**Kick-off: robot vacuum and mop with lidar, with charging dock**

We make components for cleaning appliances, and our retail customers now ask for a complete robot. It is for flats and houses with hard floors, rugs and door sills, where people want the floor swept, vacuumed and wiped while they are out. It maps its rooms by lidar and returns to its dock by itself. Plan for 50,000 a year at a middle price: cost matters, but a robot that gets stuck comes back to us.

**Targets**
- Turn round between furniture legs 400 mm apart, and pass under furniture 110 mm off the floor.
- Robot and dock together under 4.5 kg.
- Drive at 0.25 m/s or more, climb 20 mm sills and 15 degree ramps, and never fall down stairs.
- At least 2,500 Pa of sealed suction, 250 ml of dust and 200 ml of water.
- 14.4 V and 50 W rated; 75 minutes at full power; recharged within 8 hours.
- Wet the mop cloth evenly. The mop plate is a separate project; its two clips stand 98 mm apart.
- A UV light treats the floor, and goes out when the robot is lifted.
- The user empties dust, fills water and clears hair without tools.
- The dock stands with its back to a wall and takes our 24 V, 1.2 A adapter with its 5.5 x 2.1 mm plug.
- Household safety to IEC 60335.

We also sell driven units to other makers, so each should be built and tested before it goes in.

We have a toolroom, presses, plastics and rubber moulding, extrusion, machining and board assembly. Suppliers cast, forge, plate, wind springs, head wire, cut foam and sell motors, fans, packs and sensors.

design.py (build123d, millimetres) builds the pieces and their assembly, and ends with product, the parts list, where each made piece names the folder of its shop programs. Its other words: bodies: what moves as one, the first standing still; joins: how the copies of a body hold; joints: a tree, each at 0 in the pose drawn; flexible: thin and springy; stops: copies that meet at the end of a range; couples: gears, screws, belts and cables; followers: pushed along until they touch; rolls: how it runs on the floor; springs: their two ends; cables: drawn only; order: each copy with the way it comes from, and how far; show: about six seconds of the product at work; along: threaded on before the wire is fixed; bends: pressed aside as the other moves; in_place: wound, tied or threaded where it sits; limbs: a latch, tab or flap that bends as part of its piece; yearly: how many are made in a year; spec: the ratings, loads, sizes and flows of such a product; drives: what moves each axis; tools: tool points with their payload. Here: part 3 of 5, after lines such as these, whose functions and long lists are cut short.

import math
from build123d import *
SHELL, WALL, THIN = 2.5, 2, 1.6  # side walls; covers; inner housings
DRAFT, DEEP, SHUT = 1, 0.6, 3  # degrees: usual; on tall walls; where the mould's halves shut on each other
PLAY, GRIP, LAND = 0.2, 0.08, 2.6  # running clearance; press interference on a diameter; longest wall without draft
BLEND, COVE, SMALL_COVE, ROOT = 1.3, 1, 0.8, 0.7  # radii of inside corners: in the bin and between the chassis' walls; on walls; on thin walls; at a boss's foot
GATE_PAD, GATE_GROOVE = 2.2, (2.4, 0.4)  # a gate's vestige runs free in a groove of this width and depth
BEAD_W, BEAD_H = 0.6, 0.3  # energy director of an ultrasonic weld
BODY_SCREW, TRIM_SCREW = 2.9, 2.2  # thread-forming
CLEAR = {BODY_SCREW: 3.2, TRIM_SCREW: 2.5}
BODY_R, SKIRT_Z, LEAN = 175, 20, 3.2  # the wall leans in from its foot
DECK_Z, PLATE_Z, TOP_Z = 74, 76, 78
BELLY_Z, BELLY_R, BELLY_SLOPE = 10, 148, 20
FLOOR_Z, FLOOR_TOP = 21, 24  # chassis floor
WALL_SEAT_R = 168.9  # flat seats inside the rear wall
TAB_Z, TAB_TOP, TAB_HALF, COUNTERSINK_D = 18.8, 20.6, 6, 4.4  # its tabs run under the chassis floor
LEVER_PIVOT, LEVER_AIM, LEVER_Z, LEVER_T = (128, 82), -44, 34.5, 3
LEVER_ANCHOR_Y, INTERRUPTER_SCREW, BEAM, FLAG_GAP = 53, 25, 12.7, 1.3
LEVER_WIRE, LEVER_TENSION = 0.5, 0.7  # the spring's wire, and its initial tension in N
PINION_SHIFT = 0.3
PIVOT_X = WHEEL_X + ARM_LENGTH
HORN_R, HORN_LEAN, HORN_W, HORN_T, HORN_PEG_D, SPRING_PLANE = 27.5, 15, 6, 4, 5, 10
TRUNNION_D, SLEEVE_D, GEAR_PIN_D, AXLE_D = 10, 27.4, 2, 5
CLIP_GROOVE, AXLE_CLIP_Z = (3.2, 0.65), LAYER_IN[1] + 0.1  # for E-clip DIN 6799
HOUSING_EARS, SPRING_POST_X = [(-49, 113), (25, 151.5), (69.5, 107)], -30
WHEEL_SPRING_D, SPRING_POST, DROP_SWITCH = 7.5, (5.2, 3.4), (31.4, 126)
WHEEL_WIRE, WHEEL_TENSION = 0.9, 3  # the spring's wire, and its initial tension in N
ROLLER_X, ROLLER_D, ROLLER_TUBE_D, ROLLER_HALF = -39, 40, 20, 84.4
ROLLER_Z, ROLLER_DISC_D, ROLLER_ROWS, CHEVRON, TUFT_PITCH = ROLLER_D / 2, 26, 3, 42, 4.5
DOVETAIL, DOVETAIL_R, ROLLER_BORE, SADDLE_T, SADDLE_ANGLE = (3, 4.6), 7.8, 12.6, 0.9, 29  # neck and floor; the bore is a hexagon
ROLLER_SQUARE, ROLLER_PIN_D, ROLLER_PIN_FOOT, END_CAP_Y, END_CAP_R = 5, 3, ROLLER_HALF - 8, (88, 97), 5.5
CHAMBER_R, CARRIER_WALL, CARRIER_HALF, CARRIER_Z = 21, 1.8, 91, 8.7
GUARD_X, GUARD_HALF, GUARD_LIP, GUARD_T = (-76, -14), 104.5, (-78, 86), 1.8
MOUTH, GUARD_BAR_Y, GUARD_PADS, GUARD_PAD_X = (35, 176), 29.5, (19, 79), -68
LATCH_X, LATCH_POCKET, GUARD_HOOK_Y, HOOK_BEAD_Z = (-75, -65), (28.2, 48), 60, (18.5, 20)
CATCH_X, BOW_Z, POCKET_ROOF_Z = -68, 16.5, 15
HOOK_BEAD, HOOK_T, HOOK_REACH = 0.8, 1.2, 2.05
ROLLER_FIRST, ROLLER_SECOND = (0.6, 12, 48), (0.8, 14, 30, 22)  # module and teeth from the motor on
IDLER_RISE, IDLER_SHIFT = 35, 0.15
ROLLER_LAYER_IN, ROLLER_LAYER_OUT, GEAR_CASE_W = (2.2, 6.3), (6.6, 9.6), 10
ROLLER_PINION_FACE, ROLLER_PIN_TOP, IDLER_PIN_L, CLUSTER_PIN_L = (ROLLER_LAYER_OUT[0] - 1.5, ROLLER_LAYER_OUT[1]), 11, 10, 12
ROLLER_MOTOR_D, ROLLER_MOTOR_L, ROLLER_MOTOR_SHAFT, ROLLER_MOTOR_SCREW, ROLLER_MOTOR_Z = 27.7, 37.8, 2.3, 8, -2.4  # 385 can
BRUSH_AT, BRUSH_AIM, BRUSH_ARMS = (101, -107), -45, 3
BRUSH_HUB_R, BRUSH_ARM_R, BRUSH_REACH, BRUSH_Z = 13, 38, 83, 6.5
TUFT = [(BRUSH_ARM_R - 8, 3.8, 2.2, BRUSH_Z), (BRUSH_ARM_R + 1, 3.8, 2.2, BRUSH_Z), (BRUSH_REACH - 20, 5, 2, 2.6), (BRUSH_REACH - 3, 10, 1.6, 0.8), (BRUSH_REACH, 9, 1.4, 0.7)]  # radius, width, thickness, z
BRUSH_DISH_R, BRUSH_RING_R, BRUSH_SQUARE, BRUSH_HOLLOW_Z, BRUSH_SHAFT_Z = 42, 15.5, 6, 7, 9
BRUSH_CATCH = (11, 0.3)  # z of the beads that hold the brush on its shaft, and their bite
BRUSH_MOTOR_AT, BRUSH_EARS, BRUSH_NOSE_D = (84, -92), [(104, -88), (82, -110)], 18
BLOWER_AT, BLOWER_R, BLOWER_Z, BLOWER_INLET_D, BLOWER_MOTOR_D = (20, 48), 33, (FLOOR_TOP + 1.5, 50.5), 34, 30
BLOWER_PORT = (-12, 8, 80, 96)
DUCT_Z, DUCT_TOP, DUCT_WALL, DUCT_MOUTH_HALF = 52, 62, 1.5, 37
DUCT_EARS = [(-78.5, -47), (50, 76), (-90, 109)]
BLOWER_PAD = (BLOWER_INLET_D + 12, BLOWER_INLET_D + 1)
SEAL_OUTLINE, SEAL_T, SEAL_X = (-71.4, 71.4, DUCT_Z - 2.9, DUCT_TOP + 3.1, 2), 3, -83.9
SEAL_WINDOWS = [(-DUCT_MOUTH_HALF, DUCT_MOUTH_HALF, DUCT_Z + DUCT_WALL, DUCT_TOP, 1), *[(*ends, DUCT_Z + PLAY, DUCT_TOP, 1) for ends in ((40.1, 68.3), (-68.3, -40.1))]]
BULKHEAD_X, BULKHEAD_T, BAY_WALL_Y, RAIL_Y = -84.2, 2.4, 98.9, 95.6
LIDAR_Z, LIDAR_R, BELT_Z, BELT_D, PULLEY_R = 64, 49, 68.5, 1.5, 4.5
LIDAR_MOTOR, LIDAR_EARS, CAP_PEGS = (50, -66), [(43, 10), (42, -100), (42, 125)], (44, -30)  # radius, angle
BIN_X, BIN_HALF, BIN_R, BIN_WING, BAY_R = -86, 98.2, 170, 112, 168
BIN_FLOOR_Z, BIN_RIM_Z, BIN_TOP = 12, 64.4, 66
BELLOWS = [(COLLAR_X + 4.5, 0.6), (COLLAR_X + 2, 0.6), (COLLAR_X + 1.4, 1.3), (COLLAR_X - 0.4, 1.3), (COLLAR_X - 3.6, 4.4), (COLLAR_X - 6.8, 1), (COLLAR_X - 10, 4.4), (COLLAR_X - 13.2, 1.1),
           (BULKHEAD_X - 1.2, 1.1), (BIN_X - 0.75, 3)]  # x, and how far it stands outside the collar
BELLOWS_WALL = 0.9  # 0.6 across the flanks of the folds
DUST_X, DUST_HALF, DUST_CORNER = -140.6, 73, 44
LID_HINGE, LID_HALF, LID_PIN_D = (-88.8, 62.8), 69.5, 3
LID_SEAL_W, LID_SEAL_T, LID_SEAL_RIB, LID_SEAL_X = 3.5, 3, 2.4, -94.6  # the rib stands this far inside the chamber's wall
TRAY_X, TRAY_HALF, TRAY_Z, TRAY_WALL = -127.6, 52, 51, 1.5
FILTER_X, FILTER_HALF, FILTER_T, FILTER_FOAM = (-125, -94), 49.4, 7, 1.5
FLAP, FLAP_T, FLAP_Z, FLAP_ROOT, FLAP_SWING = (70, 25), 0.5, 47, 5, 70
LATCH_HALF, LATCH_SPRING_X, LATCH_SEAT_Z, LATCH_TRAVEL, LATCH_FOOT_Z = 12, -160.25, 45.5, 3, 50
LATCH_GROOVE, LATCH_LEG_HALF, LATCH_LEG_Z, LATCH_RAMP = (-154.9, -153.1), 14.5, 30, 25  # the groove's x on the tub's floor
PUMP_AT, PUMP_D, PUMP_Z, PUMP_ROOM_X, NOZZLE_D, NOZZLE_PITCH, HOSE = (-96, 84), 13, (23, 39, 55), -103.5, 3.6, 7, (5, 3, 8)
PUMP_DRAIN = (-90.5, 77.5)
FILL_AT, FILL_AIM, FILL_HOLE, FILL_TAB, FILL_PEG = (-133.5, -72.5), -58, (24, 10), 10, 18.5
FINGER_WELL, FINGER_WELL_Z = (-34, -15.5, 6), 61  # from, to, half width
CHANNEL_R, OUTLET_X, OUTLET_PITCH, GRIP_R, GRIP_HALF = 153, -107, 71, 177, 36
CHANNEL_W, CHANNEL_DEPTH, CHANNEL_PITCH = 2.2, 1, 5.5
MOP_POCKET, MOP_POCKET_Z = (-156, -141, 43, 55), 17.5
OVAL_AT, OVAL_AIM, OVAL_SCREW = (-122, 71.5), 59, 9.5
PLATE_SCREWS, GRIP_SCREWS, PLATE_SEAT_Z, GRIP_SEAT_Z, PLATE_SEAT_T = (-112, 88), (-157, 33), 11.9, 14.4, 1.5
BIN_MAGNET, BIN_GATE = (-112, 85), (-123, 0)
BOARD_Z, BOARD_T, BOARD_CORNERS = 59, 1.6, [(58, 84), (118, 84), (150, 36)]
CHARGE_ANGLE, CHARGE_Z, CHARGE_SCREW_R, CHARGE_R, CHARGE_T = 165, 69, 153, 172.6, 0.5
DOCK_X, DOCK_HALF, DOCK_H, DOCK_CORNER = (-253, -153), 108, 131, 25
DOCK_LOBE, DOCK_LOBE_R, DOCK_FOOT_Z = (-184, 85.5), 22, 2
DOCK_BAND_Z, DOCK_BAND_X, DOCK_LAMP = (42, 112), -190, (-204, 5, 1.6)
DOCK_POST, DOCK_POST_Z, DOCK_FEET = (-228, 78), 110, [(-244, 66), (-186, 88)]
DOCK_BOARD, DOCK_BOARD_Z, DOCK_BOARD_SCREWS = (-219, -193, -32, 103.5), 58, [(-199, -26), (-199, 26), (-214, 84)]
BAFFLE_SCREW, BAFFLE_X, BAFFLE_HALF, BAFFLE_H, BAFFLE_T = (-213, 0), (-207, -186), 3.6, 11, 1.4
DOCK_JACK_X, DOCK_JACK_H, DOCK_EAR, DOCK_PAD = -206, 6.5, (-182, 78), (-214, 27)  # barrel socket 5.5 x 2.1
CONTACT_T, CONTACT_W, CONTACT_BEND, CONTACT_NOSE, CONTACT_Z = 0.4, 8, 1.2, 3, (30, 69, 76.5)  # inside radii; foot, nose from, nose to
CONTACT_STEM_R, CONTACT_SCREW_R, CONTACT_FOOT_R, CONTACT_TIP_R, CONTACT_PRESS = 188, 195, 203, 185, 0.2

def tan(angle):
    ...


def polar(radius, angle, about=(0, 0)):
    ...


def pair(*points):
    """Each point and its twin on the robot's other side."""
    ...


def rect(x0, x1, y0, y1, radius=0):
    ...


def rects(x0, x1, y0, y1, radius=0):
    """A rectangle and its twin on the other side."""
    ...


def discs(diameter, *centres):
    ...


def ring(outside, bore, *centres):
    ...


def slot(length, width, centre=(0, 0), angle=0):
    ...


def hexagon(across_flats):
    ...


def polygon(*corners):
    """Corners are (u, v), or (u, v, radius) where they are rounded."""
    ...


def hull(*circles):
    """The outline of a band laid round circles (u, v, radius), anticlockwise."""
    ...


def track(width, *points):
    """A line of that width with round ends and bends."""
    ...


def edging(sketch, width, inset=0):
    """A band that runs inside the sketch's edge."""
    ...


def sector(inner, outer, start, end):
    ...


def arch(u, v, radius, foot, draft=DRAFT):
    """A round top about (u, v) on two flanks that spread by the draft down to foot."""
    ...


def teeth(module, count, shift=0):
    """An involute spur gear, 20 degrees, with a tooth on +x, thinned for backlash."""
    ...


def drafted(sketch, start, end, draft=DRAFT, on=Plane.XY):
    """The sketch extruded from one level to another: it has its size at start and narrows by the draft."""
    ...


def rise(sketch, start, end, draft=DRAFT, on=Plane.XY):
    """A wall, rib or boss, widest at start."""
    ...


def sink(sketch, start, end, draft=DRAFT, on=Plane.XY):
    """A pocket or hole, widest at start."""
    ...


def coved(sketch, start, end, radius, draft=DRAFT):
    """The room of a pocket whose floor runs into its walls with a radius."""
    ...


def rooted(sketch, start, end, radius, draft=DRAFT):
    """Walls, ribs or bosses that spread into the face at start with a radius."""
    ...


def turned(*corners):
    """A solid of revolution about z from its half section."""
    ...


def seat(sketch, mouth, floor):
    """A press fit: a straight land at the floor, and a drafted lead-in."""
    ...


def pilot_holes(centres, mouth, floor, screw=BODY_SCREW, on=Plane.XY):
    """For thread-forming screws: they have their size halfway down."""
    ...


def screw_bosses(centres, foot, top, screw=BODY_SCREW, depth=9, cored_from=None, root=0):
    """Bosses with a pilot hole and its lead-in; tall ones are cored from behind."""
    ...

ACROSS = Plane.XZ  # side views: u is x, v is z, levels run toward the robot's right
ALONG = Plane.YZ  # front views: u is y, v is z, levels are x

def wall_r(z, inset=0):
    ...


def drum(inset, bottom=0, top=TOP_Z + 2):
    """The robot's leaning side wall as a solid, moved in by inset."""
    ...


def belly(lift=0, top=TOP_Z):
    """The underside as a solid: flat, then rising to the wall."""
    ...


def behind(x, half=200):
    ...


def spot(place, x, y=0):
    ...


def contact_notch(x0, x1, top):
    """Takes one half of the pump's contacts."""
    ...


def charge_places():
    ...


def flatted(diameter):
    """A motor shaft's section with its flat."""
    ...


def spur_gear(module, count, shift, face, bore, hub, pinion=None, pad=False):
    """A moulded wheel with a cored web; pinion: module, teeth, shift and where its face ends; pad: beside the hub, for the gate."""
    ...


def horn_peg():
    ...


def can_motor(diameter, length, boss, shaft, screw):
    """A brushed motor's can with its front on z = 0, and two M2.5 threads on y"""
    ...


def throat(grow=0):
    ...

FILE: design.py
def make_roller_cluster():
    module, _, count = ROLLER_FIRST
    return spur_gear(module, count, -PINION_SHIFT, ROLLER_LAYER_OUT, GEAR_PIN_D + PLAY, 5.4, (*ROLLER_SECOND[:2], IDLER_SHIFT, ROLLER_LAYER_IN[0]), pad=True)


def make_roller_idler():
    return spur_gear(ROLLER_SECOND[0], ROLLER_SECOND[2], -IDLER_SHIFT, ROLLER_LAYER_IN, GEAR_PIN_D + PLAY, 5.4)


def make_socket_gear():
    """Takes the roller's square end"""
    low, high = ROLLER_LAYER_IN
    half = ROLLER_SQUARE / 2 + PLAY
    with BuildPart() as gear:
        rise(teeth(ROLLER_SECOND[0], ROLLER_SECOND[3], IDLER_SHIFT), low, high, 0)
        sink(ring(13.4, 7.4), high, low + 1.8)
        rise(discs(12), low, CARRIER_WALL, 0)
        rise(discs(10 + GRIP), CARRIER_WALL, -4.6, 0)
        rise(discs(4), high, GEAR_CASE_W, 0)
        sink(rect(-half, half, -half, half, 0.4), -4.6, low + 1, DEEP)
        sink(rect(-half - 0.4, half + 0.4, -half - 0.4, half + 0.4, 0.8), -4.6, -4.1, 45)  # leads the square in, and clears its root
    return gear.part


def make_roller_motor():
    return can_motor(ROLLER_MOTOR_D, ROLLER_MOTOR_L, (10, 2), ROLLER_MOTOR_SHAFT, ROLLER_MOTOR_SCREW)


def make_roller_rotor():
    with BuildPart() as rotor:
        rise(discs(ROLLER_MOTOR_SHAFT), -ROLLER_MOTOR_L, ROLLER_PINION_FACE[0] - ROLLER_MOTOR_Z, 0)
        rise(flatted(ROLLER_MOTOR_SHAFT), *[z - ROLLER_MOTOR_Z for z in ROLLER_PINION_FACE], 0)
    return rotor.part


def dovetail(play=0):
    """A strip's key, on +x; with play, its groove."""
    neck, floor = (width / 2 + play for width in DOVETAIL)
    return [(ROLLER_TUBE_D / 2 + 0.3, -neck), (ROLLER_TUBE_D / 2 + 0.3, neck), (ROLLER_TUBE_D / 2 - 0.6, neck), (DOVETAIL_R - play, floor), (DOVETAIL_R - play, -floor), (ROLLER_TUBE_D / 2 - 0.6, -neck)]


def make_roller_tube():
    """Six dovetail grooves take the vanes and the bristle rows in turn"""
    with BuildPart() as tube:
        with BuildSketch():
            add(discs(ROLLER_TUBE_D) - hexagon(ROLLER_BORE))
            with PolarLocations(0, 2 * ROLLER_ROWS, 90):
                add(polygon(*dovetail(0.05)), mode=Mode.SUBTRACT)
        extrude(amount=ROLLER_HALF, both=True)
    return tube.part


def roller_end():
    """A disc that closes the grooves and keeps hair off the bearings, on a hexagon that drives the tube."""
    with BuildPart() as end:
        rise(discs(ROLLER_DISC_D), ROLLER_HALF, ROLLER_HALF + THIN, 0)
        rise(hexagon(ROLLER_BORE - 0.06), ROLLER_HALF, ROLLER_HALF - 6, DEEP)
        add(coved(discs(ROLLER_BORE - 2.6), ROLLER_HALF - 6, ROLLER_HALF, SMALL_COVE, DEEP), mode=Mode.SUBTRACT)
    return end.part


def make_drive_end():
    half = ROLLER_SQUARE / 2
    with BuildPart() as end:
        add(roller_end())
        add(rooted(rect(-half, half, -half, half, 0.6), ROLLER_HALF + THIN, ROLLER_HALF + THIN + 4.6, SMALL_COVE, DEEP))
        sink(discs(2.2), ROLLER_HALF, ROLLER_HALF + 4.5)
    return end.part


def make_idle_end():
    with BuildPart() as end:
        add(roller_end())
        add(rooted(discs(ROLLER_PIN_D + 3.6), ROLLER_HALF, ROLLER_PIN_FOOT - 1.7, SMALL_COVE))
        sink(discs(ROLLER_PIN_D - GRIP / 2), ROLLER_PIN_FOOT - 0.3, ROLLER_HALF + THIN, 0)
    return end.part


def roller_pin_profile():
    radius, disc, bearing = ROLLER_PIN_D / 2, ROLLER_HALF + THIN, END_CAP_Y[0] + 1.5
    return [(0, ROLLER_PIN_FOOT), (radius - 0.3, ROLLER_PIN_FOOT), (radius, ROLLER_PIN_FOOT + 0.5), (radius, disc), (radius + 0.45, disc), (radius + 0.45, bearing), (radius, bearing),
            (radius, bearing + 3.2), (radius - 0.3, bearing + 3.6), (0, bearing + 3.6)]


def make_roller_pin():
    """Knurled into the idle end; its collar stands between that and the bearing"""
    with BuildPart() as pin:
        add(turned(*roller_pin_profile()))
    return pin.part


def make_end_cap():
    """Holds the idle bearing; its flat keeps it from turning"""
    near, far = END_CAP_Y
    with BuildPart() as cap:
        rise(arch(0, 0, END_CAP_R, -END_CAP_R), near, far, DEEP)
        sink(discs(7 - GRIP), near, near + 4.5, 0)  # bearing 683
        sink(discs(5.6), near + 4.5, far - THIN)
    return cap.part


def saddle():
    """The foot of a vane or a bristle row: it lies on the tube, and its key runs in a groove"""
    seat, length = ROLLER_TUBE_D / 2, ROLLER_HALF - 0.1
    return drafted(sector(seat, seat + SADDLE_T, -SADDLE_ANGLE, SADDLE_ANGLE) + polygon(*dovetail()), -length, length, 0)


def make_vane():
    """A rubber chevron, notched for the guard's bars."""
    length, seat, sweep_y, half = ROLLER_HALF - 1.5, ROLLER_TUBE_D / 2, 3.2, 0.9
    chevron = polygon((sweep_y + half, 0), (half - sweep_y, length), (-half - sweep_y, length), (sweep_y - half, 0), (-half - sweep_y, -length), (half - sweep_y, -length))
    with BuildPart() as vane:
        add(drafted(chevron, seat - 3, ROLLER_D / 2, 1.5, ALONG) & drafted(ring(ROLLER_D, 2 * seat + 1), -length, length, 0))
        for way in (1, -1):
            sink(discs(ROLLER_D + 1), way * GUARD_BAR_Y - 2.2, way * GUARD_BAR_Y + 2.2, 0)
        add(saddle())
    return vane.part


def make_bristle_row():
    """Tufts set in a chevron on their backing, and trimmed round."""
    seat, count = ROLLER_TUBE_D / 2, int((ROLLER_HALF - 4) / TUFT_PITCH)
    with BuildPart() as row:
        for z in ((k + 0.5) * TUFT_PITCH for k in range(-count, count)):
            if abs(abs(z) - GUARD_BAR_Y) > 3.6:
                rise(discs(4.2), ROLLER_D / 2 + 0.1, seat + 0.4, 5, Plane((0, 0, z), z_dir=(*polar(1, CHEVRON * (0.5 - abs(z) / (count * TUFT_PITCH))), 0)))
        add(saddle())
        add(drafted(discs(ROLLER_D), -ROLLER_HALF, ROLLER_HALF, 0), mode=Mode.INTERSECT)
    return row.part


def make_guard():
    top, under = CARRIER_Z, CARRIER_Z - GUARD_T
    (root_y, pocket_y), front = LATCH_POCKET, GUARD_X[1]
    catch = CARRIER_Z + CARRIER_WALL + 0.1
    with BuildPart() as guard:
        rise(rect(*GUARD_X, -GUARD_HALF, GUARD_HALF, 1) + rect(GUARD_LIP[0], front - 2, -GUARD_LIP[1], GUARD_LIP[1]), under, top, 0)
        chamfer(guard.edges().group_by(Axis.Z)[0].sort_by(Axis.X)[-1], 0.8)
        sink(rect(ROLLER_X - MOUTH[0] / 2, ROLLER_X + MOUTH[0] / 2, -MOUTH[1] / 2, MOUTH[1] / 2) - rects(-90, 0, GUARD_BAR_Y - 1, GUARD_BAR_Y + 1), under, top, 0)
        sink(rects(GUARD_LIP[0], LATCH_X[1] + 0.8, root_y, pocket_y) + rects(front - HOOK_REACH - 0.25, front - HOOK_T, GUARD_HOOK_Y - 5.2, GUARD_HOOK_Y + 5.2), under, top, 0)
        for y in GUARD_PADS:
            sink(rects(GUARD_PAD_X - 3, GUARD_PAD_X + 3, y - 3, y + 3), under, under + 0.3, 0)
        sink(rects(GUARD_X[0], ROLLER_X - MOUTH[0] / 2, MOUTH[1] / 2 - 0.6, MOUTH[1] / 2) + rect(GUARD_LIP[0], GUARD_X[0] + 0.6, -GUARD_LIP[1], GUARD_LIP[1]), under, under + 0.4, 0)  # seams and the rear lip's step
        # two folded latches, each with a barb in front and a lip to pull on behind, and two hooks at the front
        bow = [(root_y - 1.4, top), (root_y - 1.1, BOW_Z), (root_y + 5.9, BOW_Z), (root_y + 6.1, under), (root_y + 4.9, under), (root_y + 4.8, BOW_Z - 1.1), (root_y + 0.2, BOW_Z - 1.1), (root_y, top)]
        barb = [(root_y + 5.7, catch), (root_y + 7, catch), (root_y + 7, catch + 0.5), (root_y + 5.7, catch + 3.4)]
        lip = [(root_y + 5.7, under), (root_y + 7.8, under), (root_y + 7.8, under + 1.1), (root_y + 5.7, under + 1.1)]
        bead = HOOK_BEAD_Z[1] + 0.1
        hook = [(front - HOOK_T, top), (front, top), (front - 0.15, bead + 2), (front - HOOK_T, bead + 2), (front - HOOK_REACH, bead + 0.4), (front - HOOK_REACH, bead), (front - HOOK_T - 0.12, bead)]
        for side in (1, -1):
            for section, x0, x1 in ((bow, LATCH_X[0] + 0.5, LATCH_X[1]), (barb, CATCH_X, LATCH_X[1]), (lip, LATCH_X[0] + 0.5, CATCH_X - 0.6)):
                rise(polygon(*[(side * y, z) for y, z in section]), x0, x1, 0, ALONG)
            rise(polygon(*hook), side * (GUARD_HOOK_Y - 5), side * (GUARD_HOOK_Y + 5), 0, ACROSS)
        rise(rects(LATCH_X[0] - 1.5, LATCH_X[0] - 0.1, 66, 82), top, top + 1)  # behind the carrier's flange, these keep the hooks on their beads
        # saddle and stop for the roller's end cap
        rise(rect(ROLLER_X - 4.5, ROLLER_X + 4.5, CARRIER_HALF + 0.4, CARRIER_HALF + 2), top, ROLLER_Z - END_CAP_R - 0.05)
        rise(rect(ROLLER_X - 4.5, ROLLER_X + 4.5, END_CAP_Y[1] + 0.1, END_CAP_Y[1] + 1.8), top, ROLLER_Z)
    return guard.part


def blade_section():
    """The rubber blade's section, from the mouth's rear edge and the guard's underside; its lip reaches forward to the floor."""
    floor = GUARD_T - CARRIER_Z
    return [(-3.5, 0), (-3.5, -1), (-0.6, -1), (2.6, floor), (3.4, floor + 0.4), (0, 0)]


def make_blade():
    with BuildPart() as blade:
        rise(polygon(*blade_section()), -MOUTH[1] / 2 + 1, MOUTH[1] / 2 - 1, 0)
    return blade.part


def bellows_tube(inset):
    return loft([(ALONG.offset(x) * throat(THIN + grow - inset)).face() for x, grow in BELLOWS], ruled=True, mode=Mode.PRIVATE)


def make_bellows():
    """Stretched over the bead on the carrier's outlet; two folds let the carrier float; its flange lies behind the bulkhead, and the bin bends its flared lip"""
    with BuildPart() as bellows:
        add(bellows_tube(0))
        rise(throat(6), BULKHEAD_X, BULKHEAD_X - 1.2, 0, ALONG)
        add(bellows_tube(BELLOWS_WALL), mode=Mode.SUBTRACT)
    return bellows.part


# ---- Side brush
def make_tuft():
    with BuildPart() as tuft:
        loft([(ALONG.offset(x) * rect(-w / 2, w / 2, z - t / 2, z + t / 2, t / 3)).face() for x, w, t, z in TUFT], ruled=True)
    return tuft.part


def brush_catch(half, grow=0):
    """Beads on two sides of the brush's square socket; grown, they cut the grooves in its shaft."""
    face, (z, bite) = BRUSH_SQUARE / 2, BRUSH_CATCH
    tip = face - bite - grow
    section = [(face + 0.3, z - 0.9 - grow), (tip, z - 0.3 - grow), (tip, z + 0.3 + grow), (face + 0.3, z + 0.9 + grow)]
    return [drafted(polygon(*[(side * y, level) for y, level in section]), -half, half, 0, ALONG) for side in (1, -1)]


def make_side_brush():
    half, top = BRUSH_SQUARE / 2 + 0.1, BELLY_Z + 3
    with BuildPart() as brush:
        add(turned((0, BRUSH_Z - 2.4), (BRUSH_HUB_R - 4, BRUSH_Z - 2.4, 4), (BRUSH_HUB_R, BRUSH_Z), (BRUSH_HUB_R - PLAY, top), (0, top)))
        with PolarLocations(0, BRUSH_ARMS):
            for way in (1, -1):
                rise(rect(BRUSH_HUB_R - 4, BRUSH_ARM_R, -3.1, 3.1), BRUSH_Z, BRUSH_Z + way * 2.1, 8)
            add(make_tuft(), mode=Mode.SUBTRACT)
        sink(ring(2 * BRUSH_HUB_R - 4.4, BRUSH_SQUARE + 6.6), top, BRUSH_SHAFT_Z - 1.4)
        sink(rect(-half, half, -half, half, 0.4), top, BRUSH_SHAFT_Z)
        add(brush_catch(1.5))  # a hand pulls them out of the shaft's grooves
        sink(discs(6.4), BRUSH_Z - 2.4, BRUSH_HOLLOW_Z)
    return brush.part


def make_brush_gearmotor():
    """Flat spur gearbox with an upright motor"""
    with BuildPart() as drive:
        rise(hull((*BRUSH_AT, 11.5), (*BRUSH_MOTOR_AT, 11.5)), FLOOR_TOP, FLOOR_TOP + 11, 0)
        for ear in BRUSH_EARS:
            rise(hull((*ear, 3.6), (*[(a + b) / 2 for a, b in zip(BRUSH_AT, BRUSH_MOTOR_AT)], 7)), FLOOR_TOP, FLOOR_TOP + WALL, 0)
        rise(discs(22, BRUSH_MOTOR_AT), FLOOR_TOP + 11, FLOOR_TOP + 29, 0)
        rise(discs(BRUSH_NOSE_D, BRUSH_AT), FLOOR_TOP, BELLY_Z + 4, 0)
        sink(discs(8.1, BRUSH_AT), BELLY_Z, FLOOR_TOP + 8, 0)
        sink(discs(CLEAR[BODY_SCREW], *BRUSH_EARS), FLOOR_TOP, FLOOR_TOP + WALL, 0)
    return drive.part


def make_brush_shaft():
    half = BRUSH_SQUARE / 2
    with BuildPart() as shaft:
        rise(discs(8), BELLY_Z + 3.2, FLOOR_TOP + 8, 0)
        rise(rect(-half, half, -half, half, 0.8), BRUSH_SHAFT_Z, BELLY_Z + 3.2, 0)
        add([Rot(Z=turn) * groove for turn in (0, 90) for groove in brush_catch(4, 0.1)], mode=Mode.SUBTRACT)  # in all four faces, so the brush snaps in whichever way it goes on
    return shaft.part


# ---- Air path
def make_blower():
    """Volute with its inlet and outlet on top, and the motor below"""
    (low, high), (x0, x1, y0, y1) = BLOWER_Z, BLOWER_PORT
    with BuildPart() as blower:
        for inset, mode in ((0, Mode.ADD), (1.5, Mode.SUBTRACT)):
            volute = hull((*BLOWER_AT, BLOWER_R - inset), (x1 - 3, y1 - 3, 3 - inset), (x0 + 3, y1 - 3, 3 - inset))
            add(drafted(volute, low + inset, high - inset, 0), mode=mode)
            add(drafted(rect(x0 + inset, x1 - inset, y0 + inset, y1 - inset, 3 - inset), high - 2, DUCT_Z + DUCT_WALL, 0), mode=mode)
        rise(discs(BLOWER_MOTOR_D, BLOWER_AT), low + 3, BELLY_Z + 4, 0)
        sink(discs(BLOWER_INLET_D, BLOWER_AT), high, high - 2, 0)
        sink(discs(3.05, BLOWER_AT), low + 3, BELLY_Z + 6, 0)
    return blower.part


def make_impeller():
    """Nine swept blades on a disc"""
    low, high = BLOWER_Z
    with BuildPart() as impeller:
        rise(discs(3), BELLY_Z + 6, low + 6, 0)
        add(turned((0, low + 4), (27, low + 4), (27, low + 5.5), (12, low + 6.5), (4, low + 14), (0, low + 14)))
        with PolarLocations(0, 9):
            rise(slot(20, 1, (18, 0), 45) & discs(54), low + 5, high - 3, 0)
    return impeller.part


def make_blower_pad():
    with BuildPart() as pad:
        rise(ring(*BLOWER_PAD), 0, 2, 0)
    return pad.part


def air_ways(grow=0):
    """The suction channel from the bin to the blower, and the exhaust channel to the left wall."""
    half, (_, x1, y0, y1) = DUCT_MOUTH_HALF + grow, BLOWER_PORT
    mouth = rect(BULKHEAD_X - 2, -66, -half, half)
    suction = mouth + hull((-68, 6 - DUCT_MOUTH_HALF, 6 + grow), (*BLOWER_AT, 20 + grow), (-68, DUCT_MOUTH_HALF - 6, 6 + grow))
    exhaust = polygon((x1 + 2 + grow, y0 - 3 - grow, 4), (x1 + 2 + grow, y1 + 5 + grow, 4), (-49 + grow, y1 + 5 + grow, 4), (-52 + grow, BODY_R), (-128 - 1.2 * grow, BODY_R), (-77 - grow, 101, 10), (-76 - grow, y0 - 3 - grow, 10))
    return suction + exhaust


def duct_outline():
    return (air_ways(DUCT_WALL) & discs(2 * BAY_R + 1)) - behind(SEAL_X, BAY_WALL_Y)


def make_duct():
    """Lies over the roller and holds the blower down"""
    floor, (x0, x1, y0, y1) = DUCT_Z + DUCT_WALL, BLOWER_PORT
    roots = [(-73, -30), (26, 52), (-78, 118)]
    with BuildPart() as duct:
        rise(duct_outline() + [discs(BLOWER_INLET_D + 14, BLOWER_AT), rect(-60, 6, 30, y0)] + [hull((*ear, 3.2), (*root, 8)) for ear, root in zip(DUCT_EARS, roots)], DUCT_Z, floor, 0)
        rise(duct_outline(), floor, DUCT_TOP, DEEP)
        add(coved(air_ways(), DUCT_TOP, floor, SMALL_COVE, DEEP), mode=Mode.SUBTRACT)
        sink(discs(BLOWER_INLET_D, BLOWER_AT) + [rect(x0 - PLAY, x1 + PLAY, y0 - PLAY, y1 + PLAY, 3), discs(CLEAR[BODY_SCREW], *DUCT_EARS)], DUCT_Z, floor, 0)
    return duct.part


def make_duct_lid():
    """Welded on; it carries the lidar's third boss"""
    boss, top = polar(*LIDAR_EARS[2]), DUCT_TOP + DUCT_WALL
    with BuildPart() as lid:
        rise(duct_outline() + rect(-60, 6, 30, BLOWER_PORT[2]), DUCT_TOP, top, 0)
        rise((air_ways(-PLAY) - air_ways(-1.3)) & rect(-78, 60, -60, 132), DUCT_TOP, DUCT_TOP - 1, 0)  # locating tongue
        rise(rect(SEAL_X, SEAL_X + DUCT_WALL, -DUCT_MOUTH_HALF - DUCT_WALL, DUCT_MOUTH_HALF + DUCT_WALL), top, SEAL_OUTLINE[3])  # backs the outlet seal
        rise(discs(2 * BODY_SCREW + PLAY, boss), DUCT_TOP, LIDAR_Z - 9.4)
        rise(discs(2 * BODY_SCREW + PLAY, boss), top, LIDAR_Z)
        pilot_holes([boss], LIDAR_Z, LIDAR_Z - 8.2)
    return lid.part


def make_outlet_seal():
    """Soft foam round the duct's mouth and over the gaps beside the bin lid's front; the bin squeezes it by a quarter"""
    with BuildPart() as seal:
        rise(rect(*SEAL_OUTLINE) - [rect(*window) for window in SEAL_WINDOWS], 0, SEAL_T, 0)
    return seal.part


# ---- Bin and tank
def bin_outline(inset=0, half=BIN_HALF):
    return discs(2 * (BIN_R - inset)) & rect(-200, BIN_X - inset, inset - half, half - inset)


def dust_outline(grow=0, front=BIN_X):
    radius = DUST_CORNER + grow
    return polygon((front, DUST_HALF + grow), (DUST_X - grow, DUST_HALF + grow, radius), (DUST_X - grow, -DUST_HALF - grow, radius), (front, -DUST_HALF - grow))


def bin_body(inset):
    """The tub as a solid: it steps in below the rails and follows the robot's underside."""
    upper = drafted(bin_outline(inset), BIN_RIM_Z, BIN_FLOOR_Z + inset, DEEP) & belly(1.06 * inset)
    return upper - drafted(rects(-200, 0, RAIL_Y - 0.7 - inset, 120), BELLY_Z, FLOOR_TOP + inset)


def dirt_inlet():
    return drafted(throat(-0.5), BIN_X + 1, BIN_X - 4, DRAFT, ALONG)


def nozzles():
    """The pump's delivery and its suction."""
    return [(PUMP_AT[0], PUMP_AT[1] + way * NOZZLE_PITCH / 2) for way in (-1, 1)]


def rim_bead():
    """Runs unbroken round the water: on the outer wall, the dust chamber, the latch's well and the pump room's wall."""
    (rear, front), room_x = LATCH_GROOVE, PUMP_ROOM_X - 1.2
    well = [(-BIN_R, LATCH_HALF + 1.1), (rear - 1.15, LATCH_HALF + 1.1), (rear - 1.15, LATCH_LEG_HALF + 1.3), (front + 1.15, LATCH_LEG_HALF + 1.3)]
    middle = (WALL - BEAD_W) / 2
    lines = track(BEAD_W, *well, *[(x, -y) for x, y in reversed(well)]) + (track(BEAD_W, (room_x, 0), (room_x, BIN_HALF)) - dust_outline(0.75))
    return edging(bin_outline(), BEAD_W, middle) + ((lines + edging(dust_outline(0.75 + BEAD_W / 2, 0), BEAD_W)) & bin_outline(WALL / 2))


def plate_screws():
    """The channel plate's screws, by the level that their heads bear on."""
    return {PLATE_SEAT_Z: pair(PLATE_SCREWS) + [polar(way * OVAL_SCREW, OVAL_AIM, OVAL_AT) for way in (1, -1)], GRIP_SEAT_Z: pair(GRIP_SCREWS)}


def bin_notches():
    """In the tub's rim: for the latch behind; for the lid and the pump's contacts in front."""
    return [drafted(rect(-200, LATCH_SPRING_X - 5, -LATCH_HALF - 0.45, LATCH_HALF + 0.45), BIN_RIM_Z, LATCH_FOOT_Z - LATCH_TRAVEL, DEEP),
            drafted(rect(BIN_X - 3, 0, -LID_HALF - 0.5, LID_HALF + 0.5), BIN_RIM_Z, TRAY_Z - 0.6, DEEP), contact_notch(BIN_X - 3, 0, BIN_RIM_Z)]

def make_bin():
    """One tub for the dust chamber and the water tank round it."""
    floor, spring, socket_top = BIN_FLOOR_Z + WALL, (LATCH_SPRING_X, 0), PUMP_Z[0] - 0.4
    (hinge_x, hinge_z), (rear, front), (x0, x1, y0, y1) = LID_HINGE, LATCH_GROOVE, MOP_POCKET
    well = rect(-180, front, -LATCH_HALF - 2.3, LATCH_HALF + 2.3) + rect(rear - 2.3, front + 2.3, -LATCH_LEG_HALF - 2.5, LATCH_LEG_HALF + 2.5, 2)
    with BuildPart() as tub:
        add(bin_body(0))
        # inside: rooms with round corners for dust, water and the pump, and the latch's well
        dividers = [dust_outline(2, 0) - dust_outline(-0.5, 1), well, rects(hinge_x - 4, 0, LID_HALF - 0.1, DUST_HALF + 1),
                    rect(PUMP_ROOM_X - 2.4, PUMP_ROOM_X, DUST_HALF - 0.2, BIN_WING)]  # keeps the pump's room dry
        for room in (bin_body(WALL) - [drafted(divider, BIN_FLOOR_Z, BIN_RIM_Z, DEEP) for divider in dividers]).solids():
            well_foot = room.edges().filter_by_position(Axis.X, -BIN_R, -BELLY_R).filter_by_position(Axis.Y, -LATCH_LEG_HALF - 3, LATCH_LEG_HALF + 3).filter_by_position(Axis.Z, 0, FLOOR_TOP)
            add(room.fillet(BLEND, room.edges().filter_by_position(Axis.Z, 0, BIN_RIM_Z - 1) - well_foot), mode=Mode.SUBTRACT)
        add(drafted(behind(front, LATCH_HALF - 0.1), BIN_FLOOR_Z, BIN_RIM_Z, -DEEP) & bin_body(WALL), mode=Mode.SUBTRACT)
        grooves = drafted(rect(rear, front, -LATCH_LEG_HALF - 0.1, LATCH_LEG_HALF + 0.1), BIN_FLOOR_Z, BIN_RIM_Z, -DEEP)
        add(grooves & drafted(behind(0), LATCH_LEG_Z - LATCH_TRAVEL - 1, BIN_TOP, 0), mode=Mode.SUBTRACT)
        walls = [drafted(rects(x0 - THIN, x1 + THIN, y0 - THIN, y1 + THIN, 2), BIN_FLOOR_Z, MOP_POCKET_Z + THIN),
                 drafted(rects(DUST_X - 1, DUST_X + 4.5, 20, 22.2), BIN_FLOOR_Z, hinge_z - LID_SEAL_T - PLAY, DEEP),
                 drafted(discs(9.2, spring), BIN_FLOOR_Z, LATCH_FOOT_Z + 5, DEEP)]
        for z, centres in plate_screws().items():
            walls += [drafted(discs(10, *centres), BIN_FLOOR_Z, z + PLATE_SEAT_T + THIN), drafted(discs(4.9, *centres), BIN_FLOOR_Z, z + PLATE_SEAT_T + 7)]
        for wall in walls:
            add(wall & bin_body(WALL / 2))
        for z, centres in plate_screws().items():
            sink(discs(7.5, *centres), BIN_FLOOR_Z, z + PLATE_SEAT_T)
            pilot_holes(centres, z + PLATE_SEAT_T, z + PLATE_SEAT_T + 5.6, TRIM_SCREW)  # blind, so the tank stays tight
        sink(discs(6.2, spring), LATCH_FOOT_Z + 5, LATCH_SEAT_Z, DEEP)
        sink(discs(6, spring), BIN_FLOOR_Z, LATCH_SEAT_Z - THIN, DEEP)
        sink(rects(*MOP_POCKET, 0.8), BIN_FLOOR_Z, MOP_POCKET_Z)  # the mop plate's clips enter here, and hook over the channel plate's edge
        # sockets for the pump's nozzles, and holes for its water and its room's drain
        rise(slot(NOZZLE_PITCH + 8.6, 8.6, PUMP_AT, 90), floor, socket_top)
        seat(discs(HOSE[0] - GRIP, *nozzles()), socket_top, PUMP_Z[0] - HOSE[2])
        sink(discs(HOSE[0] + 1.2, *nozzles()), socket_top, socket_top - 1.2, 30)
        sink(discs(2, OVAL_AT, PUMP_DRAIN, *nozzles()), BIN_FLOOR_Z, socket_top, 0)
        sink(behind(0), BIN_RIM_Z - BEAD_H, BIN_RIM_Z, 0)
        rise(rim_bead(), BIN_RIM_Z - BEAD_H, BIN_RIM_Z, 30)
        # the dirt inlet, and notches for the latch, the lid, the pump's contacts and the lid's pins
        add([*bin_notches(), dirt_inlet()], mode=Mode.SUBTRACT)
        for side in (1, -1):
            sink(slot(2 * (LID_PIN_D + PLAY), LID_PIN_D + PLAY, (hinge_x, hinge_z + (LID_PIN_D + PLAY) / 2), 90), side * (LID_HALF - 1), side * (DUST_HALF - 0.1), 0, ACROSS)
    return tub.part


def fill_place():
    return Location(FILL_AT, FILL_AIM)


def ramp_foot():
    return 1.1 - WALL_SEAT_R + LATCH_TRAVEL / tan(LATCH_RAMP)


def thumb_notch():
    return drafted(rect(-180, ramp_foot() + 0.4, -LATCH_HALF - 0.5, LATCH_HALF + 0.5), BIN_TOP, LATCH_FOOT_Z - LATCH_TRAVEL - 0.3, DEEP)


def plug_outline(grow=0):
    """The fill plug's flange and pull tab."""
    length, width = FILL_HOLE
    return slot(length + 4.4 + 2 * grow, width + 4.4 + 2 * grow) + rect(-length / 2 - 2.2 - FILL_TAB - grow, 0, -4 - grow, 4 + grow, 3)


def tether(grow=0):
    return track(3 + 2 * grow, (0, 0), (FILL_PEG, 0)) + discs(5.4 + 2 * grow, (FILL_PEG, 0))


def make_tank_lid():
    """Closes the tank, and hangs down behind it as the bin's face."""
    (length, width), (well_from, well_to, well_half) = FILL_HOLE, FINGER_WELL
    with BuildPart() as lid:
        add((drum(0, SKIRT_Z, BIN_TOP) - drum(1.8)) & drafted(behind(-100, BIN_WING + 0.6), SKIRT_Z, BIN_TOP, DEEP))
        rise((discs(2 * wall_r(BIN_TOP, 1)) & behind(BIN_X, BIN_HALF)) - (dust_outline(0, 0) - rects(LID_HINGE[0] - 4.2, 0, LID_HALF + 0.3, DUST_HALF + 1)), BIN_RIM_Z, BIN_TOP, 0)
        add(thumb_notch(), mode=Mode.SUBTRACT)
        # the pump's keeper, the filler with its finger well, and the magnets' seats
        rise(slot(7, 1.6, PUMP_AT), BIN_RIM_Z, PUMP_Z[2] + 0.1)
        rise(fill_place() * slot(length + 8, width + 8), BIN_RIM_Z, BIN_RIM_Z - 3)
        rise(fill_place() * tether(1.7), BIN_RIM_Z, BIN_RIM_Z - 1.8)
        rise(fill_place() * rect(well_from - 1.4, well_to + 1.4, -well_half - 1.4, well_half + 1.4, 5.4), BIN_RIM_Z, FINGER_WELL_Z - 1.4)
        sink(fill_place() * (plug_outline(0.3) + tether(0.3)), BIN_TOP, BIN_RIM_Z - PLAY)
        sink(fill_place() * rect(well_from, well_to, -well_half, well_half, 4), BIN_TOP, FINGER_WELL_Z)
        sink(fill_place() * (slot(length, width) + discs(3, (FILL_PEG, 0))), BIN_RIM_Z, BIN_RIM_Z - 3, 0)
        rise(discs(9, *pair(BIN_MAGNET)), BIN_RIM_Z, BIN_RIM_Z - 2.8)
        sink(discs(6.15, *pair(BIN_MAGNET)), BIN_TOP, BIN_TOP - 3, 0)
        rise((bin_outline(WALL + PLAY) - bin_outline(WALL + 1.4)) & rects(-200, DUST_X, 18, 36), BIN_RIM_Z, BIN_RIM_Z - 1.5)  # locating tongue
    return lid.part


def outlets():
    return [(OUTLET_X, k * OUTLET_PITCH) for k in (-1, 0, 1)]


def channels(grow=0):
    """From the tank to the pump, and from the pump to a fork in the middle; a hairpin makes its three branches equally long."""
    (delivery, suction), (right, middle, left), step = nozzles(), outlets(), CHANNEL_PITCH
    fork_x, back_x, hairpin_y = OUTLET_X + step, OUTLET_X - step, OUTLET_PITCH / 2 - step
    lines = [(OVAL_AT, (OUTLET_X - 7.5, OVAL_AT[1]), (fork_x, suction[1]), suction),
             (delivery, (delivery[0], 0), (fork_x, 0), (OUTLET_X, step), (OUTLET_X, hairpin_y), (back_x, hairpin_y), (back_x, 0), middle),
             (right, (fork_x, step - OUTLET_PITCH), (fork_x, OUTLET_PITCH - step), left)]
    return Sketch() + [track(CHANNEL_W + 2 * grow, *line) for line in lines]


def plate_tracks():
    """The raised outlines on the channel plate's underside."""
    bone = rect(-129.5, -117, -55.5, 55.5, 5) + rects(-135, -122, 43, 55.5, 5)
    oval = hull(*[(*polar(reach, OVAL_AIM + 90 * k, OVAL_AT), 4.6) for k, reach in enumerate((OVAL_SCREW, 2, OVAL_SCREW, 2))])
    loops = [rect(-96, -89.5, -84, 84, 1.5), rect(-110.5, -102.5, -75, 75, 3.5), bone, oval, discs(9, OVAL_AT)]
    return Sketch() + [*[edging(loop, 1) for loop in loops], edging(bone, 1, 3), rects(-139.5, -138.5, 27, 43), rects(-173, -157, 15, 16)]


def make_channel_plate():
    """Welded and screwed under the tub: it shares the pump's water among three outlets, and ends in the finger grip."""
    top = BIN_FLOOR_Z - BEAD_H
    grip = polygon((-139, GRIP_HALF + 8), (-GRIP_R, GRIP_HALF - 1), (-GRIP_R, 1 - GRIP_HALF), (-139, -GRIP_HALF - 8)) & discs(2 * GRIP_R - 0.2)
    with BuildPart() as plate:
        rise((discs(2 * CHANNEL_R) & behind(BIN_X - 0.6, RAIL_Y - 1)) + grip, BELLY_Z, top, 0)
        rise(grip - (discs(2 * GRIP_R - 4) & behind(0, GRIP_HALF - 2.5)) - discs(2 * BIN_R + 1), top, SKIRT_Z - 0.3)
        rise(channels(0.3 + BEAD_W) - channels(0.3), top, BIN_FLOOR_Z, 30)
        sink(channels(), top, BIN_FLOOR_Z - CHANNEL_DEPTH, 0)
        sink(discs(8, BIN_GATE), top, top - GATE_GROOVE[1], 30)  # room for the vestige of the tub's gate
        sink(discs(1.5, *outlets()) + discs(2, PUMP_DRAIN), BELLY_Z, top, 0)
        rise(plate_tracks(), BELLY_Z, BELLY_Z - 0.3, 0)
        sink(rects(-156, -142, 16, 28) + rect(-156, -142, -15, 15), BELLY_Z, BELLY_Z + 0.4, 20)
        for z, centres in plate_screws().items():
            rise(discs(7.2, *centres), top, z + PLATE_SEAT_T)
            sink(discs(4.7, *centres), BELLY_Z, z)
            sink(discs(CLEAR[TRIM_SCREW], *centres), z, z + PLATE_SEAT_T, 0)
    return plate.part


def lid_walls():
    return rect(TRAY_X, BIN_X, -TRAY_HALF, TRAY_HALF) + rect(BIN_X - 1.9, BIN_X, -LID_HALF, LID_HALF)


def air_outlet(top):
    return drafted(rect(BIN_X - 3, BIN_X + 1.5, -DUCT_MOUTH_HALF, DUCT_MOUTH_HALF), top, DUCT_Z + WALL, SHUT)


def make_bin_lid():
    """A thumb on its front wall swings it up over the bin's edge; the filter goes into its tray from below"""
    hinge_z = LID_HINGE[1]
    top, floor, inside = hinge_z + 1.8, TRAY_Z + 1.4, TRAY_HALF - TRAY_WALL
    divider = FILTER_X[1] + TRAY_HALF - TRAY_WALL - FILTER_HALF
    with BuildPart() as lid:
        rise(dust_outline(-0.4, LID_SEAL_X) + rect(LID_SEAL_X - 2, BIN_X, -LID_HALF, LID_HALF), hinge_z, top, 0)
        rise(discs(LID_PIN_D, LID_HINGE), 0.4 - DUST_HALF, DUST_HALF - 0.4, 0, ACROSS)
        rise(lid_walls(), hinge_z, TRAY_Z, DEEP)
        rise(dust_outline(-LID_SEAL_RIB, LID_SEAL_X) - dust_outline(-LID_SEAL_RIB - 1.3), hinge_z, hinge_z - LID_SEAL_T - PLAY)  # backs the seal
        sink(rect(TRAY_X + TRAY_WALL, BIN_X - TRAY_WALL, -inside, inside), top, floor, DEEP)
        rise(rect(divider, divider + 1.4, -inside - 0.5, inside + 0.5), floor, TRAY_Z + FILTER_T + 0.5, DEEP)
        sink(rect(TRAY_X + TRAY_WALL + 0.13, divider, 0.13 - inside, inside - 0.13), floor, TRAY_Z, 0)
        add(air_outlet(top), mode=Mode.SUBTRACT)
    return lid.part


def make_lid_seal():
    """Foam round three sides of the lid; the chamber's wall squeezes it by a third, and so holds the lid shut"""
    with BuildPart() as seal:
        rise(dust_outline(LID_SEAL_W - LID_SEAL_RIB, LID_SEAL_X) - dust_outline(-LID_SEAL_RIB), 0, LID_SEAL_T, 0)
    return seal.part


def make_filter_cover():
    """Welded over the tray; suction draws the filter against its ribs"""
    under, inside = LID_HINGE[1] + 1.8, TRAY_HALF - TRAY_WALL - 0.15
    with BuildPart() as cover:
        rise(rect(TRAY_X, BIN_X, -TRAY_HALF, TRAY_HALF), under, BIN_TOP, 0)
        rise(rect(BIN_X - 1.4, BIN_X, 0.3 - DUCT_MOUTH_HALF, DUCT_MOUTH_HALF - 0.3), under, DUCT_TOP)  # the outlet seal bears here
        rise(rects(TRAY_X + TRAY_WALL + 0.15, FILTER_X[1], inside - 1.6, inside) + rects(FILTER_X[0], FILTER_X[1], 15.7, 16.9), under, TRAY_Z + FILTER_T)
    return cover.part


def make_filter():
    """Pleats in a frame, with a tab to pull it by"""
    middle = sum(FILTER_X) / 2
    with BuildPart() as cassette:
        rise(rect(*FILTER_X, -FILTER_HALF, FILTER_HALF), 0, FILTER_T, 0)
        with GridLocations(0, 4, 1, 23):
            sink(rect(FILTER_X[0] + 1.5, FILTER_X[1] - 1.5, -1.7, 1.7), FILTER_T, 1, 12)
        rise(rect(middle - 7, middle + 7, -0.5, 0.5), 0, -6, 0)
    return cassette.part


def make_filter_edge():
    """The cassette's foam edge, which seals it and holds it in the tray"""
    (x0, x1), foam = FILTER_X, FILTER_FOAM
    with BuildPart() as edge:
        rise(rect(x0 - foam, x1 + foam, -FILTER_HALF - foam, FILTER_HALF + foam, 0.5) - rect(x0, x1, -FILTER_HALF, FILTER_HALF), 0, FILTER_T, 0)
    return edge.part


def make_inlet_flap():
    """Glued along its top, it hangs over the dirt inlet and keeps the dust in; the air bends it open"""
    width, height = FLAP
    with BuildPart() as flap:
        rise(rect(-width / 2, width / 2, -height, 0, 2), 0, FLAP_T, 0)
    return flap.part


def make_bin_latch():
    """The thumb pushes its shelf down, and the hook leaves the rear wall; the edges of its long leg run in the tub's grooves"""
    rear, hook_x, shelf_x = LATCH_SPRING_X - 4.4, 0.1 - WALL_SEAT_R, -wall_r(BIN_TOP, SHELL) - 0.6
    under, tip, roof = BIN_RIM_Z - 1.8, BIN_TOP + LATCH_TRAVEL - PLAY, BIN_TOP - 1
    low, high = [[(x + way * (z - BIN_FLOOR_Z) * tan(DEEP) - play, z) for x, way, play in zip(LATCH_GROOVE, (-1, 1), (0, 0.15))] for z in (LATCH_LEG_Z, BIN_RIM_Z)]
    head = polygon((LATCH_GROOVE[1] - 0.5, under), (LATCH_GROOVE[1] - 0.5, BIN_RIM_Z), (ramp_foot(), BIN_RIM_Z), (ramp_foot(), BIN_TOP - PLAY), (hook_x + 1, tip), (hook_x, tip), (hook_x, roof), (rear - THIN, roof),
                   (rear - THIN, LATCH_FOOT_Z + 1.8), (shelf_x, LATCH_FOOT_Z + 1.8), (shelf_x, LATCH_FOOT_Z), (rear, LATCH_FOOT_Z), (rear, under))
    with BuildPart() as latch:
        for side in (1, -1):
            rise(head, 0, side * LATCH_HALF, DEEP, ACROSS)
            rise(polygon(*low, *reversed(high)), 0, side * LATCH_LEG_HALF, DEEP, ACROSS)
    return latch.part


def make_fill_plug():
    """Silicone, a little larger than its hole, with a tab to pull it by and a tether on a barbed peg"""
    (length, width), shoulder, peg = FILL_HOLE, BIN_RIM_Z - PLAY, (FILL_PEG, 0)
    with BuildPart() as plug:
        rise(plug_outline(), shoulder, BIN_TOP - PLAY, 0)
        rise(tether(), shoulder, shoulder + 1, 0)
        rise(slot(length + 0.4, width + 0.4), shoulder, BIN_RIM_Z - 4, 0)
        chamfer(plug.edges().group_by(Axis.Z)[0], 0.6)
        rise(discs(3.2, peg), shoulder, BIN_RIM_Z - 1.9, 0)
        rise(discs(3.9, peg), BIN_RIM_Z - 1.9, BIN_RIM_Z - 4, 20)
        sink(slot(length - 3, width - 3), BIN_RIM_Z - 4, shoulder)
        sink(discs(0.7), BIN_TOP, BIN_RIM_Z - 1, 0)  # lets air in as the pump draws water
    return plug.part


def make_pump():
    """Diaphragm pump that stands on its two nozzles, motor uppermost; its valves stop the flow when it rests"""
    foot, neck, top = PUMP_Z
    with BuildPart() as pump:
        rise(Pos(*PUMP_AT) * rect(-PUMP_D / 2, PUMP_D / 2, -PUMP_D / 2, PUMP_D / 2, 1.5), foot, neck, 0)
        rise(discs(PUMP_D - 1, PUMP_AT), neck, top, 0)
        rise(ring(NOZZLE_D, 1.6, *nozzles()), foot, foot - HOSE[2], 0)
    return pump.part


def make_hose():
    """Covers a nozzle from end to end, and seals it in its socket"""
    return sleeve(*HOSE)


# ---- Dock
def dock_outline(inset=0):
    """Rounded at the back, with two lobes in front and a hollow between them for the robot."""
    (lobe_x, lobe_y), lobe_r = DOCK_LOBE, DOCK_LOBE_R - inset
    back, side, corner = DOCK_X[0] + 0.5 + inset, lobe_y + lobe_r, DOCK_CORNER - 0.5 - inset
    hollow_r, meets = math.hypot(*DOCK_LOBE) - lobe_r, math.degrees(math.atan2(lobe_y, lobe_x))
    with BuildSketch() as outline:
        with BuildLine():
            for way in (1, -1):
                Line((back + corner, way * side), (lobe_x, way * side))
                ThreePointArc(*[polar(corner, way * angle, (back + corner, way * (side - corner))) for angle in (90, 135, 180)])
                ThreePointArc(*[polar(lobe_r, way * angle, (lobe_x, way * lobe_y)) for angle in (90, 30, meets - 180)])
            Line((back, side - corner), (back, corner - side))
            ThreePointArc(*[polar(hollow_r, angle) for angle in (meets, 180, -meets)])
        make_face()
    return outline.sketch


def dock_shell(inset, bottom=DOCK_FOOT_Z):
    return drafted(dock_outline(inset), DOCK_BAND_Z[1], bottom, DEEP)


def dock_band(grow=0):
    """The part of the dock's wall that is dark."""
    low, high = DOCK_BAND_Z
    spread = (high - low) * tan(DRAFT)
    return drafted(polygon((DOCK_BAND_X - grow, low - grow, 7), (-140, low - grow), (-140, high + 1), (DOCK_BAND_X - grow - spread, high + 1)), -130, 130, 0, ACROSS)


def jack_hole():
    """In the left wall, so that the dock's back can stand against a wall"""
    return drafted(discs(10.6, (DOCK_JACK_X, DOCK_BOARD_Z + BOARD_T + DOCK_JACK_H)), -DOCK_HALF - 15, 6 - DOCK_HALF, DRAFT, ACROSS)


def make_dock_body():
    floor = DOCK_FOOT_Z + WALL
    with BuildPart() as body:
        add(dock_shell(0))
        fillet(body.edges().group_by(Axis.Z)[0], 1.5)
        add(coved(dock_outline(WALL + PLAY), DOCK_BAND_Z[1], floor, COVE, DEEP), mode=Mode.SUBTRACT)
        add([dock_band(), jack_hole()], mode=Mode.SUBTRACT)
        # posts
        add(rooted(discs(16, *pair(DOCK_POST)), floor, DOCK_POST_Z, COVE, DEEP))
        sink(discs(12.4, *pair(DOCK_POST)), DOCK_FOOT_Z, DOCK_POST_Z - WALL, DEEP)
        sink(discs(CLEAR[BODY_SCREW], *pair(DOCK_POST)), DOCK_POST_Z - WALL, DOCK_POST_Z, 0)
        screw_bosses([*DOCK_BOARD_SCREWS, BAFFLE_SCREW], floor, DOCK_BOARD_Z, depth=7, cored_from=DOCK_FOOT_Z)
        screw_bosses(pair(DOCK_EAR), floor, DOCK_BAND_Z[0] + 0.1, depth=8.5, cored_from=DOCK_FOOT_Z)
        screw_bosses([spot(place, CONTACT_SCREW_R) for place in charge_places()], floor, CONTACT_Z[0], depth=8.2, cored_from=DOCK_FOOT_Z)
    return body.part


def contact_openings():
    _, low, high = CONTACT_Z
    middle = polar(math.hypot(*DOCK_LOBE) - DOCK_LOBE_R, CHARGE_ANGLE)[1]
    return drafted(rect(middle - 6.5, middle + 6.5, low - 1.5, high + 1.5, 2) + rect(-middle - 6.5, -middle + 6.5, low - 1.5, high + 1.5, 2), -165, -182, 0, ALONG)


def cap_outline(inset=0):
    return rect(DOCK_X[0] + inset, DOCK_X[1] - inset, inset - DOCK_HALF, DOCK_HALF - inset, DOCK_CORNER - inset)


def make_dock_front():
    """Passes the beacons' light; its top flange closes the cap's overhang."""
    low, high = DOCK_BAND_Z
    with BuildPart() as front:
        add((dock_shell(0) - dock_shell(WALL + PLAY, 0)) & dock_band(-0.1))
        rise((cap_outline(WALL + 0.4) - dock_outline(WALL + PLAY)) & rect(DOCK_LOBE[0], 0, -DOCK_LOBE[1] - 12, DOCK_LOBE[1] + 12), high, high + THIN, 0)
        add(drafted(rects(DOCK_EAR[0] - 4, DOCK_EAR[0] + 22, DOCK_EAR[1] - 4.5, DOCK_EAR[1] + 4.5, 2), low + 0.1, low + 0.1 + WALL, 0) & dock_shell(1))
        sink(discs(CLEAR[BODY_SCREW], *pair(DOCK_EAR)), low, low + 3, 0)
        add(contact_openings(), mode=Mode.SUBTRACT)
    return front.part


def cap_ribs(inset, reach):
    """Their ends locate the cap in the body"""
    return rects(DOCK_X[0] + inset, DOCK_X[0] + reach, 49, 51) + rects(-207, -205, DOCK_HALF - reach, DOCK_HALF - inset)


def make_dock_cap():
    rim_z, ceiling = DOCK_BAND_Z[1], DOCK_H - WALL
    with BuildPart() as cap:
        rise(cap_outline(), rim_z, DOCK_H)
        fillet(cap.edges().group_by(Axis.Z)[-1], 1.8)
        room = (drafted(cap_outline(WALL), rim_z, ceiling) - drafted(cap_ribs(0, 10), ceiling, rim_z, DEEP)).solid()
        add(room.fillet(SMALL_COVE, room.edges().filter_by_position(Axis.Z, rim_z + 1, DOCK_H)), mode=Mode.SUBTRACT)
        sink(slot(*DOCK_LAMP[1:], (DOCK_LAMP[0], 0), 90), ceiling, DOCK_H, 0)
        screw_bosses(pair(DOCK_POST), ceiling, DOCK_POST_Z, depth=ceiling - DOCK_POST_Z, root=ROOT)
        rise(cap_ribs(2.7, 9), ceiling, rim_z - 3, DEEP)
    return cap.part


def make_dock_board():
    """Socket, fuse, three beacons and the lamp"""
    with BuildPart() as board:
        rise(rect(*DOCK_BOARD, 2) - discs(CLEAR[BODY_SCREW], *DOCK_BOARD_SCREWS, BAFFLE_SCREW), 0, BOARD_T, 0)
    return board.part


def make_beacon_baffle():
    """Two black fins narrow the middle beacon's beam; their toes hang over the board's edge"""
    (back, front), half, t = BAFFLE_X, BAFFLE_HALF, BAFFLE_T
    with BuildPart() as baffle:
        rise(rect(back - t, front, -half - t, half + t) - rect(back, front, -half, half), 0, BAFFLE_H)
        rise(rect(BAFFLE_SCREW[0] - 3.5, back - t / 2, -3.5, 3.5) - discs(CLEAR[BODY_SCREW], BAFFLE_SCREW), 0, t, 0)
        rise(rects(DOCK_BOARD[1] + PLAY, front, half, half + t), 0, -BOARD_T)
    return baffle.part


def make_dock_contact():
    """A leaf spring whose round nose stands out of the dark front, wholly above the bin; x is the distance from the robot's centre"""
    foot, low, high = CONTACT_Z
    t, small, large, nose = CONTACT_T, CONTACT_BEND, CONTACT_BEND + CONTACT_T, CHARGE_R + CHARGE_T - CONTACT_PRESS
    section = polygon((CONTACT_FOOT_R, foot), (CONTACT_STEM_R, foot, large), (CONTACT_STEM_R, low, small), (nose, low, CONTACT_NOSE + t), (nose, high, CONTACT_NOSE + t), (CONTACT_TIP_R, high),
                      (CONTACT_TIP_R, high - t), (nose + t, high - t, CONTACT_NOSE), (nose + t, low + t, CONTACT_NOSE), (CONTACT_STEM_R + t, low + t, large), (CONTACT_STEM_R + t, foot + t, small), (CONTACT_FOOT_R, foot + t))
    with BuildPart() as contact:
        rise(section, -CONTACT_W / 2, CONTACT_W / 2, 0, ACROSS)
        sink(discs(CLEAR[BODY_SCREW], (CONTACT_SCREW_R, 0)) + discs(1.5, (CONTACT_FOOT_R - 2.2, 0)), foot, foot + t, 0)
    return contact.part


# ---- Standard parts
def pan_screw(diameter, length, head, height, pointed=True):
    """Cross-recessed pan head; the face that bears lies on z = 0."""
    point, tip = (0.8 * diameter, 0.1 * diameter) if pointed else (0.12 * diameter, 0.38 * diameter)
    with BuildPart() as screw:
        add(turned((0, -length), (tip, -length), (diameter / 2, point - length), (diameter / 2, 0), (head / 2, 0), (head / 2, height, 0.5 * height), (0, height)))
        arm, width = 0.27 * head, 0.06 * head
        sink(rect(-arm, arm, -width, width) + rect(-width, width, -arm, arm), height, 0.4 * height, 0)
    return screw.part


def sunk_screw(diameter, length, head):
    """Cross-recessed countersunk head with its top on z = 0; it fits the strip's countersinks."""
    rim_z, neck_z = (head - COUNTERSINK_D) / 2, (diameter - COUNTERSINK_D) / 2
    with BuildPart() as screw:
        add(turned((0, -length), (0.1 * diameter, -length), (diameter / 2, 0.8 * diameter - length), (diameter / 2, neck_z), (head / 2, rim_z), (head / 2, 0), (0, 0)))
        arm, width = 0.25 * head, 0.06 * head
        sink(rect(-arm, arm, -width, width) + rect(-width, width, -arm, arm), 0, 0.8 * neck_z, 0)
    return screw.part


def dowel(diameter, length):
    with BuildPart() as pin:
        rise(discs(diameter), 0, length, 0)
        chamfer(pin.edges().filter_by(GeomType.CIRCLE), diameter / 10)
    return pin.part


def sleeve(outside, bore, length):
    """A washer, bush or bearing ring, or the room that a coil spring takes."""
    with BuildPart() as tube:
        rise(ring(outside, bore), 0, length, 0)
    return tube.part


def make_e_clip():
    with BuildPart() as clip:
        rise(ring(7, CLIP_GROOVE[0]) - polygon((0, 1.3), (4, 1.6), (4, -1.6), (0, -1.3)), 0, 0.6, 0)
    return clip.part


def make_magnet():
    with BuildPart() as magnet:
        rise(discs(6), 0, 3, 0)
        chamfer(magnet.edges().filter_by(GeomType.CIRCLE), 0.15)
    return magnet.part


def make_foot():
    with BuildPart() as foot:
        add(turned((0, 0), (5, 0), (4.2, -DOCK_FOOT_Z), (0, -DOCK_FOOT_Z)))
    return foot.part


def looped(wire, outside, coils, start, end):
    """A close-wound extension spring; its lengths take in both loops, which a quarter coil sets at right angles."""
    return wire, outside, coils, round(coils * wire + 2 * (outside - wire), 1), round(end - start, 1)


# The loops lie round the housing's post and the horn's peg (x), and round the chassis' post and in the lever's eye (y)
WHEEL_LOOPS = (SPRING_POST_X - (SPRING_POST[0] + WHEEL_WIRE) / 2, PIVOT_X + horn_peg()[0] + (HORN_PEG_D + WHEEL_WIRE) / 2)
LEVER_LOOPS = (LEVER_ANCHOR_Y - 1.7 - LEVER_WIRE / 2, LEVER_PIVOT[1])
# Coil springs: wire, outside diameter, active coils, free length, fitted length
WHEEL_SPRING = looped(WHEEL_WIRE, WHEEL_SPRING_D, 50.25, *WHEEL_LOOPS)
LEVER_SPRING = looped(LEVER_WIRE, 5, 26.25, *LEVER_LOOPS)
CAP_SPRING = (0.25, 4.2, 5, 8.5, DECK_Z - 2 * WALL - LIDAR_Z)
LATCH_SPRING = (0.55, 5.6, 8, 21, round(BIN_RIM_Z - 1.8 - LATCH_SEAT_Z, 1))


def coil(wire, outside, coils, free, fitted):
    return sleeve(outside, outside - 2 * wire, fitted)


def make_wheel_spring():
    return coil(*WHEEL_SPRING)


def make_lever_spring():
    return coil(*LEVER_SPRING)
